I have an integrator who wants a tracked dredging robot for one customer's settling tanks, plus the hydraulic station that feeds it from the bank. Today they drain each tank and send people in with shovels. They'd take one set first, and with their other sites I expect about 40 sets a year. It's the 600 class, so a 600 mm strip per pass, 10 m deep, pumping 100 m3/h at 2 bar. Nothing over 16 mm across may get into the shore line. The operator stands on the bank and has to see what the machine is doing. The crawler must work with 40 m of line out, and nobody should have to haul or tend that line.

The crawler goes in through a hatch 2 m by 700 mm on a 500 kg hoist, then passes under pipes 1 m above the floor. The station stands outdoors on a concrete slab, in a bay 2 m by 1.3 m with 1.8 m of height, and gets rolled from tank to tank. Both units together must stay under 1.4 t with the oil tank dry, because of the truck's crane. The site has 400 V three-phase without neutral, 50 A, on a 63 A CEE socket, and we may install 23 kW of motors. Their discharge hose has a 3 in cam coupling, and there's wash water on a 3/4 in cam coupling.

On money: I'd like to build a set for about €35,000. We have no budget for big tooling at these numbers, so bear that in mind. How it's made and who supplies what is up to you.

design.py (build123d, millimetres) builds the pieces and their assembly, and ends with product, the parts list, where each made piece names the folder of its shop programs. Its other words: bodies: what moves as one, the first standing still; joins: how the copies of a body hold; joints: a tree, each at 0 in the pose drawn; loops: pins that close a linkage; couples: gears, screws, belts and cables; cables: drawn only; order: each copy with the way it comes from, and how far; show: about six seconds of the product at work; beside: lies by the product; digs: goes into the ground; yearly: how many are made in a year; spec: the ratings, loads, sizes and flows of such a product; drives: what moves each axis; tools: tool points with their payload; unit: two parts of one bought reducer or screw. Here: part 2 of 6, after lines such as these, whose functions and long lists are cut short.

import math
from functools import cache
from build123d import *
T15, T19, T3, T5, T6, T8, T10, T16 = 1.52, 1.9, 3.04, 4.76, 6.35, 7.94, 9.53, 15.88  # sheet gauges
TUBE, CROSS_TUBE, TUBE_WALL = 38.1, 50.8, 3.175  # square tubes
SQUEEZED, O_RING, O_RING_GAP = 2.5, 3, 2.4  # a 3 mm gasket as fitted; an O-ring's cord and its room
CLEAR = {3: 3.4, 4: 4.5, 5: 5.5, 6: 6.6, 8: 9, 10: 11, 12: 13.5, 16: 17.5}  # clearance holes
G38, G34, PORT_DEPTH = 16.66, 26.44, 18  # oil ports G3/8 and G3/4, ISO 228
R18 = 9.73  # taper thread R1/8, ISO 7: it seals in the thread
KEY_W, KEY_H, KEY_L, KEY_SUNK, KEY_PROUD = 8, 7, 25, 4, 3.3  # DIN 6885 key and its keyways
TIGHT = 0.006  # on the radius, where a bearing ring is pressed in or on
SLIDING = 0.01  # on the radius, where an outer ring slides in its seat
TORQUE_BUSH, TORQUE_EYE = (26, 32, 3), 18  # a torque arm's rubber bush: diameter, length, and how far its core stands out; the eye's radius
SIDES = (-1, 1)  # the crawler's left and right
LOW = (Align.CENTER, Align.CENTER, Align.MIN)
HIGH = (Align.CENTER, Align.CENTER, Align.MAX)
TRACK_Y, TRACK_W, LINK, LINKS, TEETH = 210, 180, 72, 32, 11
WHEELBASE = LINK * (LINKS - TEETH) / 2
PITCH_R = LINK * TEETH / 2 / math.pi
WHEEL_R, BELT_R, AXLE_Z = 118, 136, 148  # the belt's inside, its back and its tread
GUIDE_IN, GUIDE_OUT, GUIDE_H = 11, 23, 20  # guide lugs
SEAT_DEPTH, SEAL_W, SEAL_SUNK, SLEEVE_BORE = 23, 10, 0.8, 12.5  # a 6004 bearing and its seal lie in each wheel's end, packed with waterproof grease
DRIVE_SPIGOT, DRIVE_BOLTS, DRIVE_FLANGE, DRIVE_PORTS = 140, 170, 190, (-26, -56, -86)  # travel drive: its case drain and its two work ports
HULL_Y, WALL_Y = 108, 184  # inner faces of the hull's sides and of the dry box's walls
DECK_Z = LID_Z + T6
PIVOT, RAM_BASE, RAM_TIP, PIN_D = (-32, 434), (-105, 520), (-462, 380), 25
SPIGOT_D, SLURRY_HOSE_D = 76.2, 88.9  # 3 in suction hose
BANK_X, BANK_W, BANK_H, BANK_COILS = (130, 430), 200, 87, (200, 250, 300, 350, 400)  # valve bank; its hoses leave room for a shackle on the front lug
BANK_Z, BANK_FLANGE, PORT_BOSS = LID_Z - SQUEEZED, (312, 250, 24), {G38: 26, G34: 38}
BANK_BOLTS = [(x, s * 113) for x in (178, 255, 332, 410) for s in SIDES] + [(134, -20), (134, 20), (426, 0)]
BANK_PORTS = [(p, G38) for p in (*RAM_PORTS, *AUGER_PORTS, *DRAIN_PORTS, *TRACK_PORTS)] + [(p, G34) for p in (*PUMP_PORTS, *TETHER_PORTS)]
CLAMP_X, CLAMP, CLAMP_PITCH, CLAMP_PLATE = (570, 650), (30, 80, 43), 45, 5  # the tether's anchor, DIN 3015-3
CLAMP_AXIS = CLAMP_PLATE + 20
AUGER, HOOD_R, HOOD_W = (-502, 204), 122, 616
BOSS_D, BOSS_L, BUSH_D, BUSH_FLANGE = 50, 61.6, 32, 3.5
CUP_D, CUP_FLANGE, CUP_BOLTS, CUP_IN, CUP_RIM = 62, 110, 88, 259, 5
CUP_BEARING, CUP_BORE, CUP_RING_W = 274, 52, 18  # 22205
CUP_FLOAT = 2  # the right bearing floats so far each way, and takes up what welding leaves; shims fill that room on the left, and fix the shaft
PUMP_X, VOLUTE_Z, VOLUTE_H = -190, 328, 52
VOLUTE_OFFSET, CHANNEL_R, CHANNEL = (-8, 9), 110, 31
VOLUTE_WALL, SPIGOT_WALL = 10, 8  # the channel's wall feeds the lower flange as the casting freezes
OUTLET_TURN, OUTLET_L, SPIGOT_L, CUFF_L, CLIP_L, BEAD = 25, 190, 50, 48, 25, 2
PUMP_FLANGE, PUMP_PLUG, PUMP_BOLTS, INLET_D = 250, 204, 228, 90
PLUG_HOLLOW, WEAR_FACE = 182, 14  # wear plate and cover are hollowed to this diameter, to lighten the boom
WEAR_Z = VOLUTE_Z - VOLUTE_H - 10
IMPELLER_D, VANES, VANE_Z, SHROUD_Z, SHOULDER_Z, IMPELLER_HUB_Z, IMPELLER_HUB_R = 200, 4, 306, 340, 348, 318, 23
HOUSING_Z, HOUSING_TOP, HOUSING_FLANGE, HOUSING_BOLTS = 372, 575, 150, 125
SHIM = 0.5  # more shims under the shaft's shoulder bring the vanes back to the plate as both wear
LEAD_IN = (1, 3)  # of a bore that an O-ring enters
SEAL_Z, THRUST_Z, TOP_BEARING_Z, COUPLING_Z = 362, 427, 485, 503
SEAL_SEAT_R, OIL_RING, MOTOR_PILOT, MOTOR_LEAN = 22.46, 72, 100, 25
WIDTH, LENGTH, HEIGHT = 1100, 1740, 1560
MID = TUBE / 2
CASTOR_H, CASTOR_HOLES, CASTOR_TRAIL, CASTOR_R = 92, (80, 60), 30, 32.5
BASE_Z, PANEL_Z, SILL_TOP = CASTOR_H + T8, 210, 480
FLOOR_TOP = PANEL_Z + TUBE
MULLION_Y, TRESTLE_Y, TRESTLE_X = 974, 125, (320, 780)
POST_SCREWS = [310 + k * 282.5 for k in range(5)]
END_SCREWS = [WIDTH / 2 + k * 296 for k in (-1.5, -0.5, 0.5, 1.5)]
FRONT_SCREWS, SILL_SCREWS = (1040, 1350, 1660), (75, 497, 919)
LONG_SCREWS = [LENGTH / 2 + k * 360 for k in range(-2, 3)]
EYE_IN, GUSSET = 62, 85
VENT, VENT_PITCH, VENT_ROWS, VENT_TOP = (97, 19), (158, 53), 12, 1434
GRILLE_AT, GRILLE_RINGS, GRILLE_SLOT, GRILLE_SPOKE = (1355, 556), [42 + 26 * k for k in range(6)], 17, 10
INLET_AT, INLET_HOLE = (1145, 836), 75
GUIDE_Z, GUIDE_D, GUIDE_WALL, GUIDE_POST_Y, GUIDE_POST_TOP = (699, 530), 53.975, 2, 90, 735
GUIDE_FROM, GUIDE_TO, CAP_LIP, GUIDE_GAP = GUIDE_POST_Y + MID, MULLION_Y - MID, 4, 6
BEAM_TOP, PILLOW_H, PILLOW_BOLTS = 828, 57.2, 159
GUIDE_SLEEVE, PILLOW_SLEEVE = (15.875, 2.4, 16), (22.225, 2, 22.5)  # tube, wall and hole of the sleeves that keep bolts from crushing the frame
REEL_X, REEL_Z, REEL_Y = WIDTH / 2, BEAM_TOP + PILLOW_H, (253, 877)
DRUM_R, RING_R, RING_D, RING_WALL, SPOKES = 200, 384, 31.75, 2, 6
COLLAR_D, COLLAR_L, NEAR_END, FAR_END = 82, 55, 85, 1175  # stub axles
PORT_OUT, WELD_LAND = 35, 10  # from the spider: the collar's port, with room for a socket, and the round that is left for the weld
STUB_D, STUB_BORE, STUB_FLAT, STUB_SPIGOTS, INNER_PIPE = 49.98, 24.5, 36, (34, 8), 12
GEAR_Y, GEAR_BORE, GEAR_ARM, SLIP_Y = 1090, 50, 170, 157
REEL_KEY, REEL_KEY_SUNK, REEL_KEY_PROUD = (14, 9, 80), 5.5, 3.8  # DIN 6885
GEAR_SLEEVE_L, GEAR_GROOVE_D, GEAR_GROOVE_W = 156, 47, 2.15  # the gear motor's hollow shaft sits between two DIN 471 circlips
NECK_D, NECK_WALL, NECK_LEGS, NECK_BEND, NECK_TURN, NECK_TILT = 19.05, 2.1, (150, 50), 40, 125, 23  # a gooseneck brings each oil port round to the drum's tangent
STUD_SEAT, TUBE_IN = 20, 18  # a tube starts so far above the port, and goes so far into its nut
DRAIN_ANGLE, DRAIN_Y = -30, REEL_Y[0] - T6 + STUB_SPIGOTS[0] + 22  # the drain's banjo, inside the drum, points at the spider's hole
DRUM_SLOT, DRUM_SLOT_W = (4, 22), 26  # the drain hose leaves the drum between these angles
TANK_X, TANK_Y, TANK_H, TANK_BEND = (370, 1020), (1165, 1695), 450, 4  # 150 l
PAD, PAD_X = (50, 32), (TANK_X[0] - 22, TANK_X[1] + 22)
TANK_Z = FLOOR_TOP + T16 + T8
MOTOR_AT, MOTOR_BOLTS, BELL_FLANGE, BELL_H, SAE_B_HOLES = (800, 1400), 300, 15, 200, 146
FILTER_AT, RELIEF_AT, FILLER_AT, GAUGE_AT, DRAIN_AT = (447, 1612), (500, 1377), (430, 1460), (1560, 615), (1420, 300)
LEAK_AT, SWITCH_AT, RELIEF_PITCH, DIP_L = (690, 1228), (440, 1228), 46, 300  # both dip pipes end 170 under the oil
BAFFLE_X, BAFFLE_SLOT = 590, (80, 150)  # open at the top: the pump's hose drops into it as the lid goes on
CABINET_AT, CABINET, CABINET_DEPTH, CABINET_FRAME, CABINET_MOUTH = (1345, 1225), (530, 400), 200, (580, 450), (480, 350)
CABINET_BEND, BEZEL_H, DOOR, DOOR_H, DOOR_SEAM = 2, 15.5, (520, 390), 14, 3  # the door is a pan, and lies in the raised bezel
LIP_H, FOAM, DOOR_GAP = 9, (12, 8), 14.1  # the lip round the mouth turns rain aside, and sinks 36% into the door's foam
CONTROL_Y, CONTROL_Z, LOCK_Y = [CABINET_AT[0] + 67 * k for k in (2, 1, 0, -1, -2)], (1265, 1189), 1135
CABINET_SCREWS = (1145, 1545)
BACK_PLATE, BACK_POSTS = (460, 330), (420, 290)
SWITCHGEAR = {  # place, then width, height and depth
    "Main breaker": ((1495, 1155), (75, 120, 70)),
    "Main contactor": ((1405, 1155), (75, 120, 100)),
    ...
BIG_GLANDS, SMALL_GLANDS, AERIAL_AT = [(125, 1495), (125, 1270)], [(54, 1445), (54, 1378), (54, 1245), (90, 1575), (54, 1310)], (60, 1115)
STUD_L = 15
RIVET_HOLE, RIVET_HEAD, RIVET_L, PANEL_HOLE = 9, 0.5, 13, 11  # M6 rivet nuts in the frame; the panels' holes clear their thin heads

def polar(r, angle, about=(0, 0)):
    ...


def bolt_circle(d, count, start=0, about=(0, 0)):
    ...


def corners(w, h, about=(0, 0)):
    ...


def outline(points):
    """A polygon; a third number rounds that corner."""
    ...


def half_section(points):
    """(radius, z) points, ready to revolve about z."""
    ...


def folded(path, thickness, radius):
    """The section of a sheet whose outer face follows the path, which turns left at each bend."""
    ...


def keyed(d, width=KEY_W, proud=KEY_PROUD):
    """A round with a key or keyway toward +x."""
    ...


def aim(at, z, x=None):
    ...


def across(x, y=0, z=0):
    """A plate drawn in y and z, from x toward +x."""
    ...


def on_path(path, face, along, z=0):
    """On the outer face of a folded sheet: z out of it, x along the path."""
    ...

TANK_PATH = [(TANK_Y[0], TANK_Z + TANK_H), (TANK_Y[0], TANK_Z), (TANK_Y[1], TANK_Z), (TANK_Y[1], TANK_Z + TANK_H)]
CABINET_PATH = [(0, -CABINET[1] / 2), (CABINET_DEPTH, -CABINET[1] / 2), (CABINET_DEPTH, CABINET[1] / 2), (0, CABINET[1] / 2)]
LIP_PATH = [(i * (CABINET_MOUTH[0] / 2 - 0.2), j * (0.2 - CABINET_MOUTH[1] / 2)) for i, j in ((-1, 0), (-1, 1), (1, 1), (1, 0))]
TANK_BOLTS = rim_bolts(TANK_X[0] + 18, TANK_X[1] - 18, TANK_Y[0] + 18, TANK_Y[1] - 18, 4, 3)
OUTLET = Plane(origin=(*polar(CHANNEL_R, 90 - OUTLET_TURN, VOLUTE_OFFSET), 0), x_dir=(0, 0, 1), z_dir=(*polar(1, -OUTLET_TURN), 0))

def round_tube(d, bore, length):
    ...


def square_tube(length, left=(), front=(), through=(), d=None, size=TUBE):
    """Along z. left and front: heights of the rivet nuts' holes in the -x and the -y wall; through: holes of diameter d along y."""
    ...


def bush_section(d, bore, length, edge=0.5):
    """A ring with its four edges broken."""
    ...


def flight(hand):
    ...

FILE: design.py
def make_left_hand_flight():
    return flight(-1)


def make_bearing_cup():
    """z = 0 seats on the cheek. A 30 x 52 seal goes in from the auger's side, a 22205 from outside."""
    mouth, seat, r, bore = CUP_IN - HOOD_W / 2, CUP_BEARING - CUP_FLOAT - HOOD_W / 2, CUP_D / 2, CUP_BORE / 2
    outside = [(bore + 0.5, mouth), (r - 1, mouth), (r, mouth + 1), (r, 0), (CUP_FLANGE / 2, 0), (CUP_FLANGE / 2, CUP_RIM)]
    inside = [(bore + LEAD_IN[0], CUP_RIM), (bore + SLIDING, CUP_RIM - LEAD_IN[1]), (bore + SLIDING, seat), (23, seat), (23, mouth + SEAL_SUNK + SEAL_W), (bore - TIGHT, mouth + SEAL_SUNK + SEAL_W), (bore - TIGHT, mouth + SEAL_SUNK)]
    with BuildPart() as cup:
        revolve(half_section(outside + inside), Axis.Z)
        with Locations(*bolt_circle(CUP_BOLTS, 4, 45)):
            Hole(CLEAR[6] / 2)
    return cup.part


COVER_RING, COVER_GROOVE, COVER_RECESS, END_PLAY = -7, CUP_BORE / 2 - O_RING_GAP, 5.5, 0.1


def make_bearing_cover():
    """z = 0 seats on the cup. Its plug carries an O-ring, and stops the outer ring."""
    tip, r, rim = CUP_BEARING + CUP_RING_W + CUP_FLOAT + END_PLAY - HOOD_W / 2 - CUP_RIM, CUP_BORE / 2 - 0.05, CUP_FLANGE / 2
    groove = [(r, COVER_RING - 2), (COVER_GROOVE, COVER_RING - 2), (COVER_GROOVE, COVER_RING + 2), (r, COVER_RING + 2)]
    with BuildPart() as cover:
        revolve(half_section([(0, tip + COVER_RECESS), (22, tip + COVER_RECESS), (22, tip), (r - 0.5, tip), (r, tip + 1), *groove, (r, 0), (rim, 0), (rim, CUP_RIM - 1.5), (rim - 1.5, CUP_RIM), (0, CUP_RIM)]), Axis.Z)
        with Locations(*bolt_circle(CUP_BOLTS, 4, 45)):
            Hole(CLEAR[6] / 2)
    return cover.part


# ================================================================ slurry pump
def volute_body(skin, overrun=0):
    """The water's way, grown by skin: a ring set off the shaft, so that the channel widens toward the tangential outlet."""
    r = CHANNEL + skin
    with BuildPart() as ring:
        with BuildSketch(Plane.XZ):
            with BuildLine():
                Polyline((CHANNEL_R, r), (0, r), (0, -r), (CHANNEL_R, -r))
                ThreePointArc((CHANNEL_R, -r), (CHANNEL_R + r, 0), (CHANNEL_R, r))
            make_face()
        revolve(axis=Axis.Z)
    mouth, end = SPIGOT_D / 2, OUTLET_L + overrun
    outside = [(mouth, 0), (mouth, OUTLET_L - 12), (mouth + BEAD, OUTLET_L - 9), (mouth, end)]  # the bead keeps the hose on
    inside = [(CHANNEL - 3, 0), (CHANNEL - 3, OUTLET_L - SPIGOT_L - 25), (mouth - SPIGOT_WALL, OUTLET_L - SPIGOT_L), (mouth - SPIGOT_WALL, end)]
    with BuildPart() as outlet:
        revolve(half_section([(0, 0), *(outside if skin else inside), (0, end)]), Axis.Z)
    with BuildPart() as body:
        with Locations(Pos(*VOLUTE_OFFSET) * Rot(0, 0, 180)):
            add(ring.part)
        with Locations(OUTLET.location * Rot(0, 0, 180)):
            add(outlet.part)
    return body.part


def volute_casting(high):
    with BuildPart() as casting:
        add(volute_body(VOLUTE_WALL))
        with BuildSketch():
            Circle(PUMP_FLANGE / 2 + 3)
        extrude(amount=high, both=True, taper=2)
    return casting.part


VOLUTE_MOUTH = [(PUMP_PLUG / 2, VOLUTE_H - LEAD_IN[1]), (PUMP_PLUG / 2 + LEAD_IN[0], VOLUTE_H)]
VOLUTE_BORE = [(r, -z) for r, z in reversed(VOLUTE_MOUTH)] + VOLUTE_MOUTH


def make_volute():
    # The pattern's fillets aren't drawn
    with BuildPart() as volute:
        add(volute_casting(VOLUTE_H))
        add(volute_body(0, 1), mode=Mode.SUBTRACT)
        revolve(half_section([(0, -VOLUTE_H), *VOLUTE_BORE, (0, VOLUTE_H)]), Axis.Z, mode=Mode.SUBTRACT)
        with Locations(*[(*p, VOLUTE_H) for p in bolt_circle(PUMP_BOLTS, 6)], *[(*p, -VOLUTE_H) for p in bolt_circle(PUMP_BOLTS, 4, 45)]):
            Cylinder(5, 2 * 15.5, mode=Mode.SUBTRACT)  # M10, 15.5 deep
    return volute.part


PLUG_R, RING_GROOVE = PUMP_PLUG / 2 - 0.1, PUMP_PLUG / 2 - O_RING_GAP


def make_wear_plate():
    top = VANE_Z - 0.7 - WEAR_Z
    with BuildPart() as plate:
        revolve(half_section([(PLUG_HOLLOW / 2, 0), (PUMP_FLANGE / 2 - 1, 0), (PUMP_FLANGE / 2, 1), (PUMP_FLANGE / 2, 10), (PLUG_R, 10), (PLUG_R, 15), (RING_GROOVE, 15), (RING_GROOVE, 19), (PLUG_R, 19), (PLUG_R, top - 2), (PLUG_R - 1, top), (INLET_D / 2 + 4, top), (INLET_D / 2, top - 4), (INLET_D / 2, top - WEAR_FACE + 2), (INLET_D / 2 + 2, top - WEAR_FACE), (PLUG_HOLLOW / 2, top - WEAR_FACE)]), Axis.Z)
        with Locations(*bolt_circle(PUMP_BOLTS, 4, 45)):
            Hole(CLEAR[10] / 2)
    return plate.part


def make_pump_cover():
    """z = 0 seats on the volute."""
    face = VOLUTE_Z + VOLUTE_H
    low, floor, seal, r = SHOULDER_Z + 2 - face, HOUSING_Z - face, SEAL_Z - face, HOUSING_FLANGE / 2
    with BuildPart() as cover:
        revolve(half_section([(16.5, low), (PLUG_R - 1, low), (PLUG_R, low + 2), (PLUG_R, -9), (RING_GROOVE, -9), (RING_GROOVE, -5), (PLUG_R, -5), (PLUG_R, 0), (PUMP_FLANGE / 2, 0), (PUMP_FLANGE / 2, 11), (PUMP_FLANGE / 2 - 1, 12), (PLUG_HOLLOW / 2, 12), (PLUG_HOLLOW / 2, floor + 5), (r + 1, floor + 5), (r, floor + 3.5), (r, floor), (23, floor), (SEAL_SEAT_R, floor - 1), (SEAL_SEAT_R, seal), (16.5, seal)]), Axis.Z)
        with Locations(*bolt_circle(PUMP_BOLTS, 6)):
            Hole(CLEAR[10] / 2)
        with Locations(*[(*p, floor) for p in bolt_circle(HOUSING_BOLTS, 4)]):
            Cylinder(4, 13, align=HIGH, mode=Mode.SUBTRACT)  # M8
    return cover.part


def make_bearing_housing():
    r, waist, seat, top, clip = HOUSING_FLANGE / 2 - 0.03, 46, 31 + SLIDING, HOUSING_TOP, TOP_BEARING_Z + 16.3
    low_ring, top_ring = OIL_RING / 2 + O_RING, MOTOR_PILOT / 2 + 4  # O-rings lie in both end faces
    outside = [(35, HOUSING_Z + O_RING_GAP), (low_ring, HOUSING_Z + O_RING_GAP), (low_ring, HOUSING_Z), (r - 1, HOUSING_Z), (r, HOUSING_Z + 1), (r, HOUSING_Z + 14), (waist, HOUSING_Z + 14), (waist, top - 14), (r, top - 14), (r, top - 1), (r - 1, top)]
    bearings = [(top_ring, top), (top_ring, top - O_RING_GAP), (MOTOR_PILOT / 2 + 0.5, top - O_RING_GAP), (MOTOR_PILOT / 2, top - 3.2), (MOTOR_PILOT / 2, top - 8), (32.5, top - 8), (31.5, top - 10), (31.5, clip + 8), (seat, clip + 6), (seat, clip + 2.15), (32.5, clip + 2.15), (32.5, clip), (seat, clip), (seat, THRUST_Z), (27, THRUST_Z), (27, THRUST_Z - 3)]
    oil_room = [(16.5, THRUST_Z - 3), (16.5, SEAL_Z + 56), (SEAL_SEAT_R, SEAL_Z + 56), (SEAL_SEAT_R, SEAL_Z + 48), (35, SEAL_Z + 48)]
    with BuildPart() as housing:
        revolve(half_section([(radius, z - HOUSING_Z) for radius, z in outside + bearings + oil_room]), Axis.Z)
        with Locations(*bolt_circle(HOUSING_BOLTS, 4)):
            Cylinder(CLEAR[8] / 2, 14, align=LOW, mode=Mode.SUBTRACT)
        with Locations(*[(*p, top - HOUSING_Z) for p in bolt_circle(HOUSING_BOLTS, 4, 45)]):
            Cylinder(5, 14, align=HIGH, mode=Mode.SUBTRACT)  # M10, ISO 3019-2
        with Locations(OIL_PORT, OIL_VENT):
            Cylinder(R18 / 2, 14, align=HIGH, mode=Mode.SUBTRACT)
    return housing.part


OIL_PORT, OIL_VENT = [aim((*polar(46, angle), z), (*polar(1, angle), 0)) for angle, z in ((225, 28), (135, 33))]  # the oil room bleeds at its ceiling as the pot fills it
PUMP_KEYS = (SHOULDER_Z - 15, COUPLING_Z + 16)


def make_pump_shaft():
    """The thrust bearing slips over the seal's land, and is tight on its seat only."""
    r, land, tip, collar, top = 15 + TIGHT, 14.97, IMPELLER_HUB_Z + 1, THRUST_Z + 23.8, COUPLING_Z + 32
    with BuildPart() as shaft:
        revolve(half_section([(0, tip + 20), (5, tip + 20), (5, tip), (12, tip), (12.49, tip + 1), (12.49, SHOULDER_Z + SHIM), (14.5, SHOULDER_Z + SHIM), (land, SHOULDER_Z + 2), (land, THRUST_Z - 1), (r, THRUST_Z), (r, collar), (18.5, collar), (18.5, TOP_BEARING_Z), (r, TOP_BEARING_Z), (r, COUPLING_Z - 1), (14.5, COUPLING_Z), (12.49, COUPLING_Z), (12.49, top - 1), (12, top), (0, top)]), Axis.Z)  # M10 in its tip
        with BuildSketch(Plane.YZ.offset(12.5 - KEY_SUNK)):
            with Locations(*[(0, z) for z in PUMP_KEYS]):
                SlotOverall(KEY_L, KEY_W, rotation=90)
        extrude(amount=KEY_H, mode=Mode.SUBTRACT)
    return shaft.part


def impeller_casting():
    """Semi-open, z = 0 seats on the shaft's shoulder. It turns clockwise from above, and its vanes trail."""
    r = IMPELLER_D / 2
    with BuildPart() as casting:
        with Locations((0, 0, -1)):
            Cylinder(r, SHOULDER_Z - SHROUD_Z - 1, align=HIGH)
        Cylinder(IMPELLER_HUB_R, SHOULDER_Z - IMPELLER_HUB_Z, align=HIGH)
        with BuildSketch() as vanes:
            with PolarLocations(0, VANES):
                SlotArc(Edge.make_three_point_arc(polar(42, 0), polar(68, 55), polar(r - 7.5, 95)), 9)
        extrude(Pos(0, 0, -1) * vanes.sketch, SHOULDER_Z - VANE_Z - 1, dir=(0, 0, -1))
        shroud = casting.faces().filter_by(Plane.XY).sort_by(SortBy.AREA)[-2]
        fillet([edge for wire in shroud.inner_wires() for edge in wire.edges()], 2)
        fillet(casting.edges().filter_by_position(Axis.Z, -1.01, -0.99).sort_by(SortBy.LENGTH)[0], 0.8)
    return casting.part


def make_impeller():
    with BuildPart() as impeller:
        add(impeller_casting())
        extrude(keyed(25), SHOULDER_Z - IMPELLER_HUB_Z, dir=(0, 0, -1), mode=Mode.SUBTRACT)
        Cone(12.5, 13, 0.8, align=HIGH, mode=Mode.SUBTRACT)  # lead-in
    return impeller.part


def make_impeller_washer():
    return round_tube(38, CLEAR[10], T6)


def make_pump_coupling():
    with BuildPart() as sleeve:
        revolve(bush_section(44, 25, 64), Axis.Z)
        extrude(keyed(25), 64, mode=Mode.SUBTRACT)
    return sleeve.part


def make_bearing_spacer():
    """Between the outer rings, a little short: the circlip holds both, and the top bearing takes no thrust."""
    with BuildPart() as spacer:
        revolve(bush_section(61.8, 55, TOP_BEARING_Z - THRUST_Z - 23.8 - 0.2), Axis.Z)
    return spacer.part


# ================================================================ station frame
LONG_L, CROSS_L, TALL_L = LENGTH - 2 * TUBE, WIDTH - 2 * TUBE, HEIGHT - TUBE - FLOOR_TOP


def make_corner_post():
    holes = [z - BASE_Z for z in POST_SCREWS]
    return square_tube(HEIGHT - BASE_Z, holes, holes)


def make_open_corner_post():
    holes = [z - BASE_Z for z in POST_SCREWS]
    return square_tube(HEIGHT - BASE_Z, holes[:1], holes, [z - BASE_Z for z in GUIDE_Z], CLEAR[16])  # the guide rollers' screws pass through it


def make_long_rail():
    return square_tube(LONG_L)


def make_cross_rail():
    return square_tube(CROSS_L)


def make_base_stub():
    return square_tube(PANEL_Z - BASE_Z - TUBE)


def make_front_top_rail():
    return square_tube(LONG_L, [y - TUBE for y in FRONT_SCREWS], through=[y - TUBE for y in LONG_SCREWS], d=CLEAR[6])


def make_rear_top_rail():
    holes = [y - TUBE for y in LONG_SCREWS]
    return square_tube(LONG_L, holes, through=holes, d=CLEAR[6])


def make_end_top_rail():
    return square_tube(CROSS_L, [x - TUBE for x in END_SCREWS])


def make_front_mullion():
    return square_tube(TALL_L, [z - FLOOR_TOP for z in POST_SCREWS[1:]], through=[z - FLOOR_TOP for z in GUIDE_Z], d=GUIDE_SLEEVE[2])


def make_rear_mullion():
    return square_tube(TALL_L, [z - FLOOR_TOP for z in POST_SCREWS[1:]])


def make_sill():
    return square_tube(MULLION_Y - MID - TUBE, [y - TUBE for y in SILL_SCREWS])


def make_guide_post():
    return square_tube(GUIDE_POST_TOP - SILL_TOP, through=[z - SILL_TOP for z in GUIDE_Z], d=GUIDE_SLEEVE[2])


def make_guide_tie():
    with BuildPart() as cap:
        Box(TUBE, GUIDE_FROM - TUBE, T5, align=(Align.CENTER, Align.MIN, Align.MIN))
    return cap.part


def make_reel_beam():
    with BuildPart() as beam:
        add(square_tube(CROSS_L, through=[(CROSS_L + s * PILLOW_BOLTS) / 2 for s in SIDES], d=PILLOW_SLEEVE[2]))
        with Locations(across(0, 0, CROSS_L / 2 + GEAR_ARM)):
            Cylinder(GUIDE_SLEEVE[2] / 2, TUBE, mode=Mode.SUBTRACT)  # for the torque arm's bolt
    return beam.part


def make_trestle_beam():
    length = TRESTLE_X[1] - TRESTLE_X[0] + TUBE
    return square_tube(length, [length / 2], through=[(length + s * PILLOW_BOLTS) / 2 for s in SIDES], d=PILLOW_SLEEVE[2])


def crush_sleeve(d, wall, _):
    return round_tube(d, d - 2 * wall, TUBE)


def make_guide_sleeve():
    return crush_sleeve(*GUIDE_SLEEVE)


def make_pillow_sleeve():
    return crush_sleeve(*PILLOW_SLEEVE)


def make_trestle_leg():
    return square_tube(BEAM_TOP - TUBE - FLOOR_TOP)


def make_cabinet_rail():
    start = MULLION_Y + MID
    return square_tube(LENGTH - TUBE - start, front=[y - start for y in CABINET_SCREWS])


CASTOR_AT = (55, 45)  # near the corner, so that the pedal swings out from under the frame


def make_castor_plate():
    with BuildPart() as plate:
        with BuildSketch():
            add(outline([(0, 0, 3), (125, 0), (125, 105, 20), (0, 105)]))
            with Locations(*corners(*CASTOR_HOLES, CASTOR_AT)):
                Circle(4, mode=Mode.SUBTRACT)  # M8
        extrude(amount=T8)
    return plate.part


def make_eye_gusset():
    with BuildPart() as gusset:
        with BuildSketch():
            Polygon((0, 0), (GUSSET, 0), (GUSSET, 10), (10, GUSSET), (0, GUSSET), align=None)
            with Locations((EYE_IN - TUBE, EYE_IN - TUBE)):
                Circle(8, mode=Mode.SUBTRACT)  # M16
        extrude(amount=T16)
    return gusset.part


def make_mount_pad():
    with BuildPart() as pad:
        Box(*PAD, T16, align=LOW)
        Hole(5)  # M10
    return pad.part


# ================================================================ panels
END_PANEL_SCREWS = [(x, z) for x in (MID, WIDTH - MID) for z in POST_SCREWS] + [(x, HEIGHT - MID) for x in END_SCREWS]
FRONT_PANEL_SCREWS = [(MID, POST_SCREWS[0]), *[(LENGTH - MID, z) for z in POST_SCREWS], *[(MULLION_Y, z) for z in POST_SCREWS[1:]], *[(y, HEIGHT - MID) for y in FRONT_SCREWS], *[(y, SILL_TOP - MID) for y in SILL_SCREWS]]
REAR_PANEL_SCREWS = [*[(y, z) for y in (MID, LENGTH - MID) for z in POST_SCREWS], *[(MULLION_Y, z) for z in POST_SCREWS[1:]], *[(y, HEIGHT - MID) for y in LONG_SCREWS]]
ROOF_SCREWS = [(x, y) for x in (MID, WIDTH - MID) for y in LONG_SCREWS]
EYES = corners(WIDTH - 2 * EYE_IN, LENGTH - 2 * EYE_IN, (WIDTH / 2, LENGTH / 2))


def vented_panel(width, columns, screws):
    with BuildPart() as panel:
        with BuildSketch():
            with Locations((width / 2, (PANEL_Z + HEIGHT) / 2)):
                RectangleRounded(width, HEIGHT - PANEL_Z, 2)
            with Locations(*[(x, VENT_TOP - k * VENT_PITCH[1]) for x in columns for k in range(VENT_ROWS)]):
                Rectangle(*VENT, mode=Mode.SUBTRACT)
            with Locations(*screws):
                Circle(PANEL_HOLE / 2, mode=Mode.SUBTRACT)
        extrude(amount=T15)
    return panel.part


def make_end_panel():
    return vented_panel(WIDTH, [WIDTH / 2 + (k - 2.5) * VENT_PITCH[0] for k in range(6)], END_PANEL_SCREWS)


def make_rear_panel():
    return vented_panel(LENGTH, [MULLION_Y + (k + 0.5) * VENT_PITCH[0] for k in (-5, -4, -3, -2, -1, 0, 1, 2)], REAR_PANEL_SCREWS)


def make_front_panel():
    edge = MULLION_Y - MID
    with BuildSketch() as grille:
        for r in reversed(GRILLE_RINGS):
            Circle(r + GRILLE_SLOT / 2)
            Circle(r - GRILLE_SLOT / 2, mode=Mode.SUBTRACT)
        with PolarLocations(0, 4, 0, 180):
            Rectangle(400, GRILLE_SPOKE, mode=Mode.SUBTRACT)
    with BuildPart() as panel:
        with BuildSketch():
            add(outline([(0, PANEL_Z, 2), (LENGTH, PANEL_Z, 2), (LENGTH, HEIGHT, 2), (edge, HEIGHT, 2), (edge, SILL_TOP, 2), (0, SILL_TOP, 2)]))
            with Locations(GRILLE_AT):
                add(grille.sketch, mode=Mode.SUBTRACT)
            with Locations(CABINET_AT):
                Rectangle(CABINET[0] + 4, CABINET[1] + 4, mode=Mode.SUBTRACT)
            with Locations(INLET_AT):
                Circle(INLET_HOLE / 2, mode=Mode.SUBTRACT)
            with Locations(*FRONT_PANEL_SCREWS):
                Circle(PANEL_HOLE / 2, mode=Mode.SUBTRACT)
        extrude(amount=T15)
    return panel.part


def make_roof():
    with BuildPart() as roof:
        with BuildSketch():
            with Locations((WIDTH / 2, LENGTH / 2)):
                RectangleRounded(WIDTH - 4, LENGTH - 4, 3)
            with Locations(*ROOF_SCREWS):
                Circle(4, mode=Mode.SUBTRACT)
            with Locations(*EYES):
                Circle(9.5, mode=Mode.SUBTRACT)
        extrude(amount=T15)
    return roof.part


# ================================================================ reel and guide rollers
def round_drum(angle, z):
    """On the drum's face: z outward, y along its axis."""
    return Rot(0, 0, -angle) * aim((DRUM_R, 0, z), (1, 0, 0), (0, 1, 0))


def make_reel_drum():
    """Rolled, its seam welded."""
    first, last = DRUM_SLOT
    with BuildPart() as drum:
        add(round_tube(2 * DRUM_R, 2 * (DRUM_R - T3), REEL_Y[1] - REEL_Y[0]))
        with BuildSketch(Plane.XZ.rotated((0, 0, -last))):
            with Locations((DRUM_R, DRAIN_Y - REEL_Y[0])):
                Rectangle(4 * T3, DRUM_SLOT_W)
        revolve(axis=Axis.Z, revolution_arc=last - first, mode=Mode.SUBTRACT)
        with Locations(*[round_drum(angle, DRAIN_Y - REEL_Y[0]) for angle in DRUM_SLOT]):
            Cylinder(DRUM_SLOT_W / 2, 4 * T3, mode=Mode.SUBTRACT)
    return drum.part


def make_reel_spider():
    with BuildPart() as spider:
        with BuildSketch():
            with PolarLocations(0, SPOKES // 2, 0, 180):
                Rectangle(2 * RING_R, 32)
            Circle(RING_R - RING_D / 2, mode=Mode.INTERSECT)
            Circle(DRUM_R + 8)
            Circle(25.2, mode=Mode.SUBTRACT)
            with Locations(*bolt_circle(250, SPOKES, 30)):
                Circle(42, mode=Mode.SUBTRACT)
        extrude(amount=T6)
    return spider.part


def make_reel_ring():
    with BuildPart() as ring:
        with BuildSketch(Plane.XZ):
            with Locations((RING_R, 0)):
                Circle(RING_D / 2)
                Circle(RING_D / 2 - RING_WALL, mode=Mode.SUBTRACT)
        revolve(axis=Axis.Z)
    return ring.part


STUB_PORT = aim((-STUB_FLAT, 0, PORT_OUT), (-1, 0, 0), (0, 0, -1))  # along a spoke; its x points at the spider
NEAR_STUB_L, FAR_STUB_L = REEL_Y[0] - T6 - NEAR_END, FAR_END - REEL_Y[1] - T6
GEAR_KEY = GEAR_Y - REEL_Y[1] - T6
GEAR_GROOVES = (GEAR_KEY - GEAR_SLEEVE_L / 2 - GEAR_GROOVE_W, GEAR_KEY + GEAR_SLEEVE_L / 2)  # where each starts
STUB_TIP = 6 - STUB_BORE / 2 * math.tan(math.radians(20))  # where the drill's point ends


def stub_axle(length, spigot):
    """z = 0 seats on the spider. Oil runs from the G3/4 in its end to the one in its collar, which has a flat for the seal."""
    r, seat = COLLAR_D / 2, STUB_D / 2
    outside = [(0, -spigot), (24, -spigot), (25, 1 - spigot), (25, 0), (r - 1, 0), (r, 1), (r, COLLAR_L - 1), (r - 1, COLLAR_L), (seat, COLLAR_L), (seat, length - 1), (24, length)]
    with BuildPart() as stub:
        revolve(half_section([*outside, (G34 / 2, length), (G34 / 2, length - PORT_DEPTH), (STUB_BORE / 2, length - PORT_DEPTH), (STUB_BORE / 2, 6), (0, STUB_TIP)]), Axis.Z)
        with Locations(STUB_PORT):
            Box(2 * (PORT_OUT - WELD_LAND), COLLAR_D, r - STUB_FLAT, align=LOW, mode=Mode.SUBTRACT)
            Cylinder(G34 / 2, PORT_DEPTH, align=HIGH, mode=Mode.SUBTRACT)
            Cylinder(8, STUB_FLAT - 6, align=HIGH, mode=Mode.SUBTRACT)
    return stub.part


def make_near_stub_axle():
    """The return oil flows round the union's inner pipe; that pipe takes the drain from the G3/8 inside the drum."""
    with BuildPart() as stub:
        add(stub_axle(NEAR_STUB_L, STUB_SPIGOTS[0]))
        with Locations((0, 0, -STUB_SPIGOTS[0])):
            Cylinder(G38 / 2, PORT_DEPTH, align=LOW, mode=Mode.SUBTRACT)
            Cylinder(INNER_PIPE / 2, STUB_SPIGOTS[0] + 6, align=LOW, mode=Mode.SUBTRACT)
    return stub.part


def make_far_stub_axle():
    """7 mm of wall stay between the keyway and the oil."""
    width, height, length = REEL_KEY
    with BuildPart() as stub:
        add(stub_axle(FAR_STUB_L, STUB_SPIGOTS[1]))
        with BuildSketch(Plane.YZ.offset(GEAR_BORE / 2 - REEL_KEY_SUNK)):
            with Locations((0, GEAR_KEY)):
                SlotOverall(length, width, rotation=90)
        extrude(amount=height, mode=Mode.SUBTRACT)
        with Locations(*[(0, 0, z) for z in GEAR_GROOVES]):
            add(round_tube(COLLAR_D, GEAR_GROOVE_D, GEAR_GROOVE_W), mode=Mode.SUBTRACT)
    return stub.part


NECK_END = Pos(NECK_BEND, 0, NECK_LEGS[0]) * Rot(0, NECK_TURN, 0) * Pos(-NECK_BEND, 0, NECK_LEGS[1])


def make_gooseneck():
    """Along z, then bent round toward +x."""
    corner = (0, 0, NECK_LEGS[0] + NECK_BEND * math.tan(math.radians(NECK_TURN / 2)))
    with BuildPart() as neck:
        with BuildLine():
            FilletPolyline((0, 0, 0), corner, NECK_END.position, radius=NECK_BEND)
        with BuildSketch():
            Circle(NECK_D / 2)
            Circle(NECK_D / 2 - NECK_WALL, mode=Mode.SUBTRACT)
        sweep()
    return neck.part


GUIDE_L = GUIDE_TO - GUIDE_FROM - 2 * (GUIDE_GAP + CAP_LIP)


def make_guide_roller():
    return round_tube(GUIDE_D, GUIDE_D - 2 * GUIDE_WALL, GUIDE_L)


def make_guide_cap():
    """z = 0 seats on the tube's end. It takes a 6004."""
    r = GUIDE_D / 2
    with BuildPart() as cap:
        revolve(half_section([(18, -14), (r - 2.6, -14), (r - 2.1, -13), (r - 2.1, 0), (r, 0), (r, CAP_LIP - 1), (r - 1, CAP_LIP), (21.5, CAP_LIP), (21 - TIGHT, CAP_LIP - 0.8), (21 - TIGHT, CAP_LIP - 13), (18, CAP_LIP - 13)]), Axis.Z)
    return cap.part


def make_guide_stub():
    """z = 0 seats on the post."""
    shoulder = GUIDE_GAP + 1
    with BuildPart() as stub:
        revolve(half_section([(5, 0), (12, 0), (12.5, 0.5), (12.5, shoulder), (10 + TIGHT, shoulder), (10 + TIGHT, shoulder + 12.5), (9.5, shoulder + 13.5), (5, shoulder + 13.5)]), Axis.Z)  # M10
    return stub.part


# ================================================================ oil tank
def make_tank_shell():
    with BuildPart() as shell:
        extrude(folded(TANK_PATH, T3, TANK_BEND), TANK_X[1] - TANK_X[0] - 2 * T3)
    return shell.part


def tank_end_face():
    return outline([TANK_PATH[0], *[(*p, TANK_BEND + T3) for p in TANK_PATH[1:3]], TANK_PATH[3]])


LEVEL_BOLTS = [(GAUGE_AT[0], GAUGE_AT[1] + s * 63.5) for s in SIDES]


def make_tank_front():
    with BuildPart() as plate:
        with BuildSketch():
            add(tank_end_face())
            with Locations(*LEVEL_BOLTS):
                Circle(CLEAR[10] / 2, mode=Mode.SUBTRACT)
            with Locations(DRAIN_AT):
                Circle(9, mode=Mode.SUBTRACT)
        extrude(amount=T3)
    return plate.part


def make_tank_back():
    with BuildPart() as plate:
        extrude(tank_end_face(), T3)
    return plate.part

def make_tank_baffle():
    y0, y1, floor = TANK_Y[0] + T3, TANK_Y[1] - T3, TANK_Z + T3
    with BuildPart() as plate:
        with BuildSketch():
            Polygon((y0 + 50, floor), (y1 - 50, floor), (y1, floor + 50), (y1, floor + 330), (y0, floor + 330), (y0, floor + 50), align=None)
            with Locations((MOTOR_AT[1], floor + 330)):
                SlotOverall(2 * BAFFLE_SLOT[1], BAFFLE_SLOT[0], rotation=90, mode=Mode.SUBTRACT)
        extrude(amount=T3)
    return plate.part


def make_drain_boss():
    return round_tube(31.75, G38, 16)  # G3/8


def make_tank_foot():
    with BuildPart() as foot:
        with BuildSketch():
            RectangleRounded(PAD_X[1] - PAD_X[0] + 34, 50, 8)
            with GridLocations(PAD_X[1] - PAD_X[0], 0, 2, 1):
                Circle(6, mode=Mode.SUBTRACT)
        extrude(amount=T8)
    return foot.part


def tank_lid_face(hole, opening):
    w, h = TANK_X[1] - TANK_X[0], TANK_Y[1] - TANK_Y[0]
    with BuildSketch() as face:
        with Locations((sum(TANK_X) / 2, sum(TANK_Y) / 2)):
            RectangleRounded(w + 6, h + 6, 4)
            if opening:
                RectangleRounded(w - 66, h - 66, 10, mode=Mode.SUBTRACT)
        with Locations(*TANK_BOLTS):
            Circle(hole / 2, mode=Mode.SUBTRACT)
    return face.sketch


def make_tank_rim():
    with BuildPart() as rim:
        extrude(tank_lid_face(8, True), T8)  # tapped M8
    return rim.part


def make_tank_gasket():
    with BuildPart() as gasket:
        extrude(tank_lid_face(CLEAR[8], True), T3)
    return gasket.part


FILTER_BOLTS, RELIEF_BOLTS = bolt_circle(120, 2, 90, FILTER_AT), bolt_circle(90, 2, 0, RELIEF_AT)


def make_tank_lid():
    with BuildPart() as lid:
        with BuildSketch():
            add(tank_lid_face(CLEAR[8], False))
            with Locations(MOTOR_AT):
                Circle(131, mode=Mode.SUBTRACT)
            with Locations(*bolt_circle(MOTOR_BOLTS, 4, 45, MOTOR_AT)):
                Circle(CLEAR[16] / 2, mode=Mode.SUBTRACT)
            with Locations(FILTER_AT):
                Circle(42, mode=Mode.SUBTRACT)
            with Locations(RELIEF_AT), GridLocations(0, RELIEF_PITCH, 1, 2):
                Circle(18, mode=Mode.SUBTRACT)  # the pump's hose, and the relief valve's pipe back to the tank
            with Locations(*FILTER_BOLTS, *RELIEF_BOLTS):
                Circle(4, mode=Mode.SUBTRACT)  # M8
            with Locations(FILLER_AT, LEAK_AT, SWITCH_AT):
                Circle(G34 / 2, mode=Mode.SUBTRACT)
        extrude(amount=T10)
    return lid.part


# ================================================================ control box
CABINET_W = CABINET[0] - 2 * T15


def make_cabinet_shell():
    """x runs inward, y up, z toward the reel."""
    start = CABINET_AT[0] + CABINET_W / 2
    with BuildPart() as shell:
        extrude(folded(CABINET_PATH, T15, CABINET_BEND), CABINET_W)
        for d, places in ((40.5, BIG_GLANDS), (16.5, [*SMALL_GLANDS, AERIAL_AT])):
            with Locations(*[on_path(CABINET_PATH, 0, x + T15, start - y) for x, y in places]):
                Cylinder(d / 2, T15, align=HIGH, mode=Mode.SUBTRACT)
        with Locations(*[aim((MID + T15, 0, start - y), (0, 1, 0)) for y in CABINET_SCREWS]):
            Cylinder(CLEAR[6] / 2 + 0.5, CABINET[1], mode=Mode.SUBTRACT)
    return shell.part


def make_cabinet_side():
    with BuildPart() as plate:
        extrude(outline([CABINET_PATH[0], *[(*p, CABINET_BEND + T15) for p in CABINET_PATH[1:3]], CABINET_PATH[3]]), T15)
    return plate.part


def make_cabinet_frame():
    with BuildPart() as frame:
        with BuildSketch():
            RectangleRounded(*CABINET_FRAME, 3)
            RectangleRounded(*CABINET_MOUTH, 4, mode=Mode.SUBTRACT)
        extrude(amount=T19)
    return frame.part


def make_cabinet_lip():
    """One half of it. It stands in the frame's mouth, and is welded all round from behind."""
    with BuildPart() as lip:
        extrude(folded(LIP_PATH, T19, CABINET_BEND), T19 + LIP_H)
    return lip.part


def pan(width, height, depth):
    """Its face lies on z = 0, and its four edges are folded up. The corners stay open, and let water out."""
    with BuildPart() as sheet:
        for turn, span, length in ((0, width, height), (90, height, width)):
            section = folded([(-span / 2, depth), (-span / 2, 0), (span / 2, 0), (span / 2, depth)], T19, CABINET_BEND)
            extrude(Rot(0, 0, turn) * (Plane.XZ * section), length / 2 - CABINET_BEND - T19, both=True)
    return sheet.part


def make_cabinet_bezel():
    with BuildPart() as bezel:
        add(pan(*CABINET_FRAME, BEZEL_H))
        with BuildSketch():
            RectangleRounded(DOOR[0] + 2 * DOOR_SEAM, DOOR[1] + 2 * DOOR_SEAM, 3)
        extrude(amount=T19, mode=Mode.SUBTRACT)
    return bezel.part


def make_door_seal():
    """Centred on the lip."""
    width, height = [size - 2 for size in CABINET_MOUTH]
    with BuildPart() as seal:
        with BuildSketch():
            RectangleRounded(width + FOAM[0], height + FOAM[0], 6)
            Rectangle(width - FOAM[0], height - FOAM[0], mode=Mode.SUBTRACT)
        extrude(amount=FOAM[1])
    return seal.part


def make_cabinet_door():
    y0, z0 = CABINET_AT
    with BuildPart() as door:
        add(pan(*DOOR, DOOR_H))
        with Locations(*[(y - y0, z - z0) for y in CONTROL_Y for z in CONTROL_Z]):
            Hole(22.4 / 2)  # IEC 60947-5-1
        with Locations((LOCK_Y - y0, 0)):
            Hole(19.3 / 2)
    return door.part


def gear_screws(name):
    (y, z), (_, h, _) = SWITCHGEAR[name]
    return [(y, z + s * (h / 2 + 7)) for s in SIDES]


def make_back_plate():
    with BuildPart() as plate:
        with BuildSketch():
            with Locations(CABINET_AT):
                RectangleRounded(*BACK_PLATE, 5)
            with Locations(*corners(*BACK_POSTS, CABINET_AT)):
                Circle(5, mode=Mode.SUBTRACT)
            with Locations(*[p for name in SWITCHGEAR for p in gear_screws(name)]):
                Circle(2, mode=Mode.SUBTRACT)  # M4
        extrude(amount=T3)
    return plate.part


# ================================================================ standard parts
HEXAGON = {8: (13, 5.3, 6.8), 10: (16, 6.4, 8.4), 12: (18, 7.5, 10.8), 16: (24, 10, 14.8)}  # across flats, head, nut


def hexagon(flats):
    with BuildSketch() as shape:
        RegularPolygon(flats / 2, 6, major_radius=False)
    return shape.sketch


@cache
def hex_bolt(d, length):
    flats, head, _ = HEXAGON[d]
    with BuildPart() as bolt:
        Cylinder(d / 2, length, align=HIGH)
        chamfer(bolt.edges().sort_by(Axis.Z)[0], 0.6)
        extrude(hexagon(flats), head)
    return bolt.part


@cache
def flange_bolt(length):
    """M6, DIN 6921."""
    r = 3
    with BuildPart() as bolt:
        revolve(half_section([(0, -length), (r - 0.6, -length), (r, 0.6 - length), (r, 0), (7.1, 0), (7.1, 1.1), (4.8, 2), (0, 2)]), Axis.Z)
        extrude(hexagon(10), 6.6)
    return bolt.part


def make_flange_nut():
    """M6, DIN 6923."""
    with BuildPart() as nut:
        revolve(half_section([(0, 0), (7.1, 0), (7.1, 1.1), (4.8, 2), (0, 2)]), Axis.Z)
        extrude(hexagon(10), 6)
        Hole(3)
    return nut.part


def make_level_gauge_screw():
    """Hollow: the oil reaches the gauge through it."""
    with BuildPart() as screw:
        add(hex_bolt(10, 30))
        with Locations((0, 0, -6)):
            Cylinder(2.5, 24, align=HIGH, mode=Mode.SUBTRACT)
        with Locations(aim((0, 0, -9), (0, 1, 0))):
            Cylinder(2, 10, mode=Mode.SUBTRACT)
    return screw.part


def make_torque_bush():
    """The end of its core lies on z = 0."""
    d, length, proud = TORQUE_BUSH
    with BuildPart() as bush:
        add(round_tube(16, 10.2, length + 2 * proud))
        with Locations((0, 0, proud)):
            add(round_tube(d + 0.04, 16, length))
    return bush.part


def make_rivet_nut():
    """Its head lies on z = 0; the collar that forms behind the wall isn't drawn."""
    r = RIVET_HOLE / 2
    with BuildPart() as nut:
        revolve(half_section([(3.6, RIVET_HEAD), (5, RIVET_HEAD), (5, 0), (r, 0), (r, 0.4 - RIVET_L), (r - 0.4, -RIVET_L), (3, -RIVET_L), (3, -RIVET_L / 2), (3.6, -RIVET_L / 2)]), Axis.Z)
    return nut.part


def make_earth_stud():
    with BuildPart() as stud:
        revolve(half_section([(0, 0), (4, 0), (4, 1), (6, 1), (6, 3), (3, 3), (3, STUD_L), (0, STUD_L)]), Axis.Z)
        extrude(Plane.XY.offset(3) * hexagon(10), 5)
    return stud.part


@cache
def cap_screw(d, length):
    head, key = {5: (8.5, 4), 8: (13, 6), 10: (16, 8)}[d]
    with BuildPart() as screw:
        Cylinder(d / 2, length, align=HIGH)
        chamfer(screw.edges().sort_by(Axis.Z)[0], 0.6)
        Cylinder(head / 2, d, align=LOW)
        extrude(Plane.XY.offset(d) * hexagon(key), -0.55 * d, mode=Mode.SUBTRACT)
    return screw.part


@cache
def pan_screw(d, length):
    head, high = {3: (5.6, 2.4), 4: (8, 3.1)}[d]
    with BuildPart() as screw:
        revolve(half_section([(0, -length), (d / 2 - 0.4, -length), (d / 2, 0.4 - length), (d / 2, 0), (head / 2, 0), (head / 2, 0.45 * high), (0.3 * head, high), (0, high)]), Axis.Z)
        with Locations(Pos(0, 0, high), Pos(0, 0, high) * Rot(0, 0, 90)):
            Box(0.5 * head, 0.2 * d, high, mode=Mode.SUBTRACT)
    return screw.part


@cache
def set_screw(d, length):
    with BuildPart() as screw:
        Cylinder(d / 2, length, align=HIGH)
        chamfer(screw.edges().sort_by(Axis.Z)[0], 0.6)
        extrude(hexagon(d / 2), -3, mode=Mode.SUBTRACT)
    return screw.part


def set_screw_hole(r, z):
    """An M8 hole from radius r toward -x, in to the axis."""
    return [(aim((-r, 0, z), (-1, 0, 0)), 8, r)]


def on_shaft(r, z):
    """The set screw in such a hole, its tip on a shaft of radius r."""
    return aim((-r - 8, 0, z), (-1, 0, 0))


@cache
def hex_nut(d, collar=0):
    flats, _, high = HEXAGON[d]
    with BuildPart() as nut:
        extrude(hexagon(flats), high)
        if collar:
            Cylinder(0.46 * flats, high + collar, align=LOW)
        Hole(d / 2)
    return nut.part


def washer(d, bore, thickness):
    return round_tube(d, bore, thickness)


def ring_split(bore, d):
    return bore + 0.32 * (d - bore)


@cache
def inner_ring(bore, d, width):
    with BuildPart() as ring:
        revolve(bush_section(ring_split(bore, d), bore, width, 0.3), Axis.Z)
    return ring.part


@cache
def outer_ring(bore, d, width):
    with BuildPart() as ring:
        revolve(bush_section(d, ring_split(bore, d) + 0.1, width, 0.3), Axis.Z)
    return ring.part


@cache
def cassette_seal(bore, d):
    """Its lips run on a sleeve of its own. z points to the water, which a labyrinth keeps the sand out of; its inside isn't drawn."""
    r, out = bore / 2, d / 2
    with BuildPart() as seal:
        revolve(half_section([(r + 0.6, 0), (out - 0.6, 0), (out, 0.7), (out, SEAL_W), (out - 2, SEAL_W), (out - 2, SEAL_W - 3), (out - 2.6, SEAL_W - 3), (out - 2.6, SEAL_W), (r + 0.6, SEAL_W), (r, SEAL_W - 0.7), (r, 0.7)]), Axis.Z)
    return seal.part


def o_ring(bore):
    with BuildPart() as ring:
        Torus((bore + O_RING) / 2, O_RING / 2)
    return ring.part


@cache
def parallel_key(width, height, length):
    """Its underside on x = 0, its length along z."""
    with BuildPart() as key:
        with BuildSketch(Plane.YZ):
            SlotOverall(length, width, rotation=90)
        extrude(amount=height)
    return key.part


def circlip(bore, d, thickness, gap):
    with BuildPart() as clip:
        add(round_tube(d, bore, thickness))
        Box(gap, d, 2 * thickness, align=(Align.CENTER, Align.MAX, Align.CENTER), mode=Mode.SUBTRACT)
    return clip.part


def make_pivot_bush():
    with BuildPart() as bush:
        revolve(half_section([(PIN_D / 2, -16.5), (BUSH_D / 2 - 0.6, -16.5), (BUSH_D / 2 + 0.02, -15.9), (BUSH_D / 2 + 0.02, 0), (19.5, 0), (19.5, BUSH_FLANGE), (PIN_D / 2 + 0.6, BUSH_FLANGE), (PIN_D / 2, BUSH_FLANGE - 0.6)]), Axis.Z)
    return bush.part


def make_eye_bolt():
    with BuildPart() as bolt:
        revolve(half_section([(0, -27), (7, -27), (8, -26), (8, 0), (17.5, 0), (17.5, 5.5), (4, 12), (0, 12)]), Axis.Z)
        with Locations(Location((0, 0, 31), (90, 0, 0))):
            Torus(24.5, 7)
    return bolt.part


@cache
def cable_gland(d, cable, stem=7):
    with BuildPart() as gland:
        extrude(hexagon(d + 4), 6)
        revolve(half_section([(0, -stem), (d / 2, -stem), (d / 2, 8), (d / 2 + 1.5, 8), (d / 2 + 1.5, d + 4, 3), (0, d + 4)]), Axis.Z)
        Hole(cable / 2)
    return gland.part


@cache
def lock_nut(d, flats, high):
    with BuildPart() as nut:
        extrude(hexagon(flats), high)
        Hole(d / 2)
    return nut.part


# Hose ends: thread, hexagon, bore, ferrule, straight length, the elbow's height and reach
SMALL_END, LARGE_END = (G38, 22, 8, 19, 42, 22, 42), (G34, 32, 16, 31, 55, 30, 58)


@cache
def hose_end(size, elbow=False):
    """Neither kind turns with its thread: the straight one has a swivel nut on an adaptor, the elbow is a banjo on a hollow bolt."""
    thread, flats, bore, ferrule, length, high, reach = size
    eye = PORT_BOSS[thread] / 2
    with BuildPart() as end:
        Cylinder(thread / 2, PORT_DEPTH - 2, align=HIGH)
        if elbow:
            Cylinder(eye, high + eye, align=LOW)
            extrude(Plane.XY.offset(high + eye) * hexagon(flats), 8)
            with Locations(Location((0, 0, high), (0, 90, 0))):
                Cylinder(ferrule / 2, reach, align=LOW)
                Cylinder(bore / 2, reach, align=LOW, mode=Mode.SUBTRACT)
        else:
            Cylinder(eye - 1.5, 2, align=LOW)  # its bonded seal
            Cylinder(ferrule / 2, length, align=LOW)
            for z in (2, 14):
                extrude(Plane.XY.offset(z) * hexagon(flats), 9)
        with Locations((0, 0, -PORT_DEPTH)):
            Cylinder(bore / 2 + 0.5 * elbow, PORT_DEPTH + (high + bore / 2 + 1 if elbow else length), align=LOW, mode=Mode.SUBTRACT)
    return end.part


def hose_mouth(size, elbow=False):
    return Location((size[6], 0, size[5]), (0, 90, 0)) if elbow else Pos(0, 0, size[4])


def tube_nut():
    """It bites on a tube whose end lies on z = 0, and which leaves toward +z."""
    with BuildPart() as nut:
        extrude(Plane.XY.offset(-4) * hexagon(32), TUBE_IN + 4)
        Cylinder(NECK_D / 2, TUBE_IN, align=LOW, mode=Mode.SUBTRACT)
    return nut.part


def make_reel_stud_coupling():
    thread, flats, bore = LARGE_END[:3]
    with BuildPart() as coupling:
        Cylinder(thread / 2, PORT_DEPTH - 2, align=HIGH)
        Cylinder(17.5, 2, align=LOW)  # its bonded seal
        Cylinder(13.5, STUD_SEAT, align=LOW)
        extrude(Plane.XY.offset(2) * hexagon(flats), 10)
        with Locations((0, 0, STUD_SEAT)):
            add(tube_nut())
        Hole(bore / 2)
    return coupling.part


def make_reel_hose_end():
    """The tube ends at z = 0, and the hose leaves toward +z."""
    _, flats, bore, ferrule, length = LARGE_END[:5]
    with BuildPart() as end:
        Cylinder(ferrule / 2, length, align=LOW)
        extrude(Plane.XY.offset(6) * hexagon(flats), 9)
        with Locations(Rot(180, 0, 0)):
            add(tube_nut())
        Hole(bore / 2)
    return end.part


def tapped_holes(holes):
    """The room of a bought unit's threads, each a (place with z pointing out, diameter, depth)."""
    return [place * Solid.make_cylinder(d / 2, depth, Plane.XY.offset(-depth)) for place, d, depth in holes]


def hose_tails(places, d=30, length=40):
    return [place * Solid.make_cylinder(d / 2, length + 10, Plane.XY.offset(-10)) for place in places]


# ================================================================ units of the crawler
def link_place(s):
    """On the belt's pitch line, s from its rearmost point; x points out of the loop."""
    quarter = math.pi * PITCH_R / 2
    s = (s + quarter) % (LINK * LINKS)
    far, s = divmod(s, LINK * LINKS / 2)
    turn, run = math.degrees(min(s, 2 * quarter) / PITCH_R) - 90, max(s - 2 * quarter, 0)
    return Rot(0, 0, 180 * far) * Pos(WHEELBASE / 2 - run, 0) * Rot(0, 0, turn)


def make_rubber_track():
    holes, cores = [[link_place((k + half) * LINK) for k in range(LINKS)] for half in (0, 0.5)]
    with BuildPart() as belt:
        with BuildSketch():
            SlotCenterToCenter(WHEELBASE, 2 * BELT_R)
            SlotCenterToCenter(WHEELBASE, 2 * WHEEL_R, mode=Mode.SUBTRACT)
        extrude(amount=TRACK_W / 2, both=True)
        with BuildSketch() as tread:
            with Locations(*cores):
                Polygon((BELT_R - 6, -22), (AXLE_Z + 2, -13), (AXLE_Z + 2, 13), (BELT_R - 6, 22), align=None)
            SlotCenterToCenter(WHEELBASE, 2 * AXLE_Z, mode=Mode.INTERSECT)
        with BuildSketch() as guides:
            with Locations(*cores):
                Polygon((WHEEL_R + 3, -18), (WHEEL_R + 3, 18), (WHEEL_R - GUIDE_H, 8), (WHEEL_R - GUIDE_H, -8), align=None)
        for s in SIDES:
            extrude(Pos(0, 0, s * 14) * tread.sketch, TRACK_W / 2 - 14, dir=(0, 0, s))
            extrude(Pos(0, 0, s * GUIDE_IN) * guides.sketch, GUIDE_OUT - GUIDE_IN, dir=(0, 0, s))
        with Locations(*[place * Pos(PITCH_R, 0) for place in holes]):
            Box(32, 35, 2 * GUIDE_IN - 2, mode=Mode.SUBTRACT)  # the sprocket's teeth drive the steel cores between these
    return belt.part


HUB_FACE = TRACK_Y - T16 / 2 - HULL_Y - T6
DRIVE_OIL = [aim((67, 0, z), (1, 0, 0), (0, 1, 0)) for z in DRIVE_PORTS]
DRIVE_CASE_HOLES = [(aim((*p, 0), (0, 0, -1)), 10, 16) for p in bolt_circle(DRIVE_BOLTS, 8, 22.5)] + [(p, G38, PORT_DEPTH) for p in DRIVE_OIL]
DRIVE_HUB_HOLES = [(Pos(*p, HUB_FACE), 10, 16) for p in bolt_circle(DRIVE_BOLTS, 8, 22.5)]


def make_travel_drive_case():
    """z = 0 seats on the hull; the motor lies inboard."""
    spigot, flange = DRIVE_SPIGOT / 2, DRIVE_FLANGE / 2
    with BuildPart() as case:
        revolve(half_section([(0, -78), (56, -78), (62, -72), (62, -9), (spigot - 1, -9), (spigot, -8), (spigot, 0), (flange, 0), (flange, 16), (74, 16), (74, 55), (45, 55), (45, 150), (0, 150)]), Axis.Z)
        with Locations((56, 0, DRIVE_PORTS[1])):
            Box(22, 30, 88)
        add(tapped_holes(DRIVE_CASE_HOLES), mode=Mode.SUBTRACT)
    return case.part


def make_travel_drive_hub():
    spigot, flange = DRIVE_SPIGOT / 2, DRIVE_FLANGE / 2
    with BuildPart() as hub:
        revolve(half_section([(45.05, 55.2), (74, 55.2), (74, HUB_FACE - 16), (flange, HUB_FACE - 16), (flange, HUB_FACE), (spigot, HUB_FACE), (spigot, 166), (spigot - 6, 172), (0, 172), (0, 150.2), (45.05, 150.2)]), Axis.Z)
        add(tapped_holes(DRIVE_HUB_HOLES), mode=Mode.SUBTRACT)
    return hub.part


BANK_HOLES = [(Pos(*p, DECK_Z - BANK_Z), port, PORT_DEPTH) for p, port in BANK_PORTS] + [(Pos(*p), 8, 19) for p in BANK_BOLTS]


def make_valve_bank():
    """z = 0 lies on its gasket. Its port bosses stand through the lid, so that the hose ends seal on the bank itself."""
    with BuildPart() as bank:
        with Locations((sum(BANK_X) / 2, 0)):
            Box(BANK_X[1] - BANK_X[0], BANK_W, BANK_H, align=HIGH)
            Box(*BANK_FLANGE, align=HIGH)
        for at, port in BANK_PORTS:
            with Locations(at):
                Cylinder(PORT_BOSS[port] / 2, DECK_Z - BANK_Z, align=LOW)
        with Locations(*[aim((x, 0, -50), (0, 1, 0)) for x in BANK_COILS]):
            Cylinder(18, BANK_W + 96)
            Cylinder(8, BANK_W + 108)
        with Locations((BANK_X[1], 0, -55)):
            Box(30, 60, 20)  # the coils' plug
        add(tapped_holes(BANK_HOLES), mode=Mode.SUBTRACT)
    return bank.part


def make_tether_clamp_plate():
    with BuildPart() as plate:
        Box(*CLAMP[:2], CLAMP_PLATE, align=LOW)
        Cylinder(7, CLAMP_PLATE + 8, align=LOW)
        Cylinder(4, CLAMP_PLATE + 8, align=LOW, mode=Mode.SUBTRACT)
    return plate.part


def twin_clamp(*bores):
    """Both halves and their cover plate."""
    with BuildPart() as clamp:
        Box(*CLAMP, align=LOW)
        Cylinder(7.2, 8.5, align=LOW, mode=Mode.SUBTRACT)
        Hole(CLEAR[8] / 2)
        for s, bore in zip(SIDES, bores):
            with Locations(across(0, s * CLAMP_PITCH / 2, CLAMP_AXIS - CLAMP_PLATE)):
                Cylinder(bore / 2, CLAMP[0], mode=Mode.SUBTRACT)
    return clamp.part


def make_slurry_hose_cuff():
    """The hose's end, stretched over the spigot and its bead."""
    r, hose = SPIGOT_D / 2 - 0.3, SLURRY_HOSE_D / 2
    with BuildPart() as cuff:
        revolve(half_section([(r, 0), (hose, 0), (hose, CUFF_L), (r, CUFF_L), (r + BEAD, CUFF_L - 9), (r, CUFF_L - 12)]), Axis.Z)
    return cuff.part
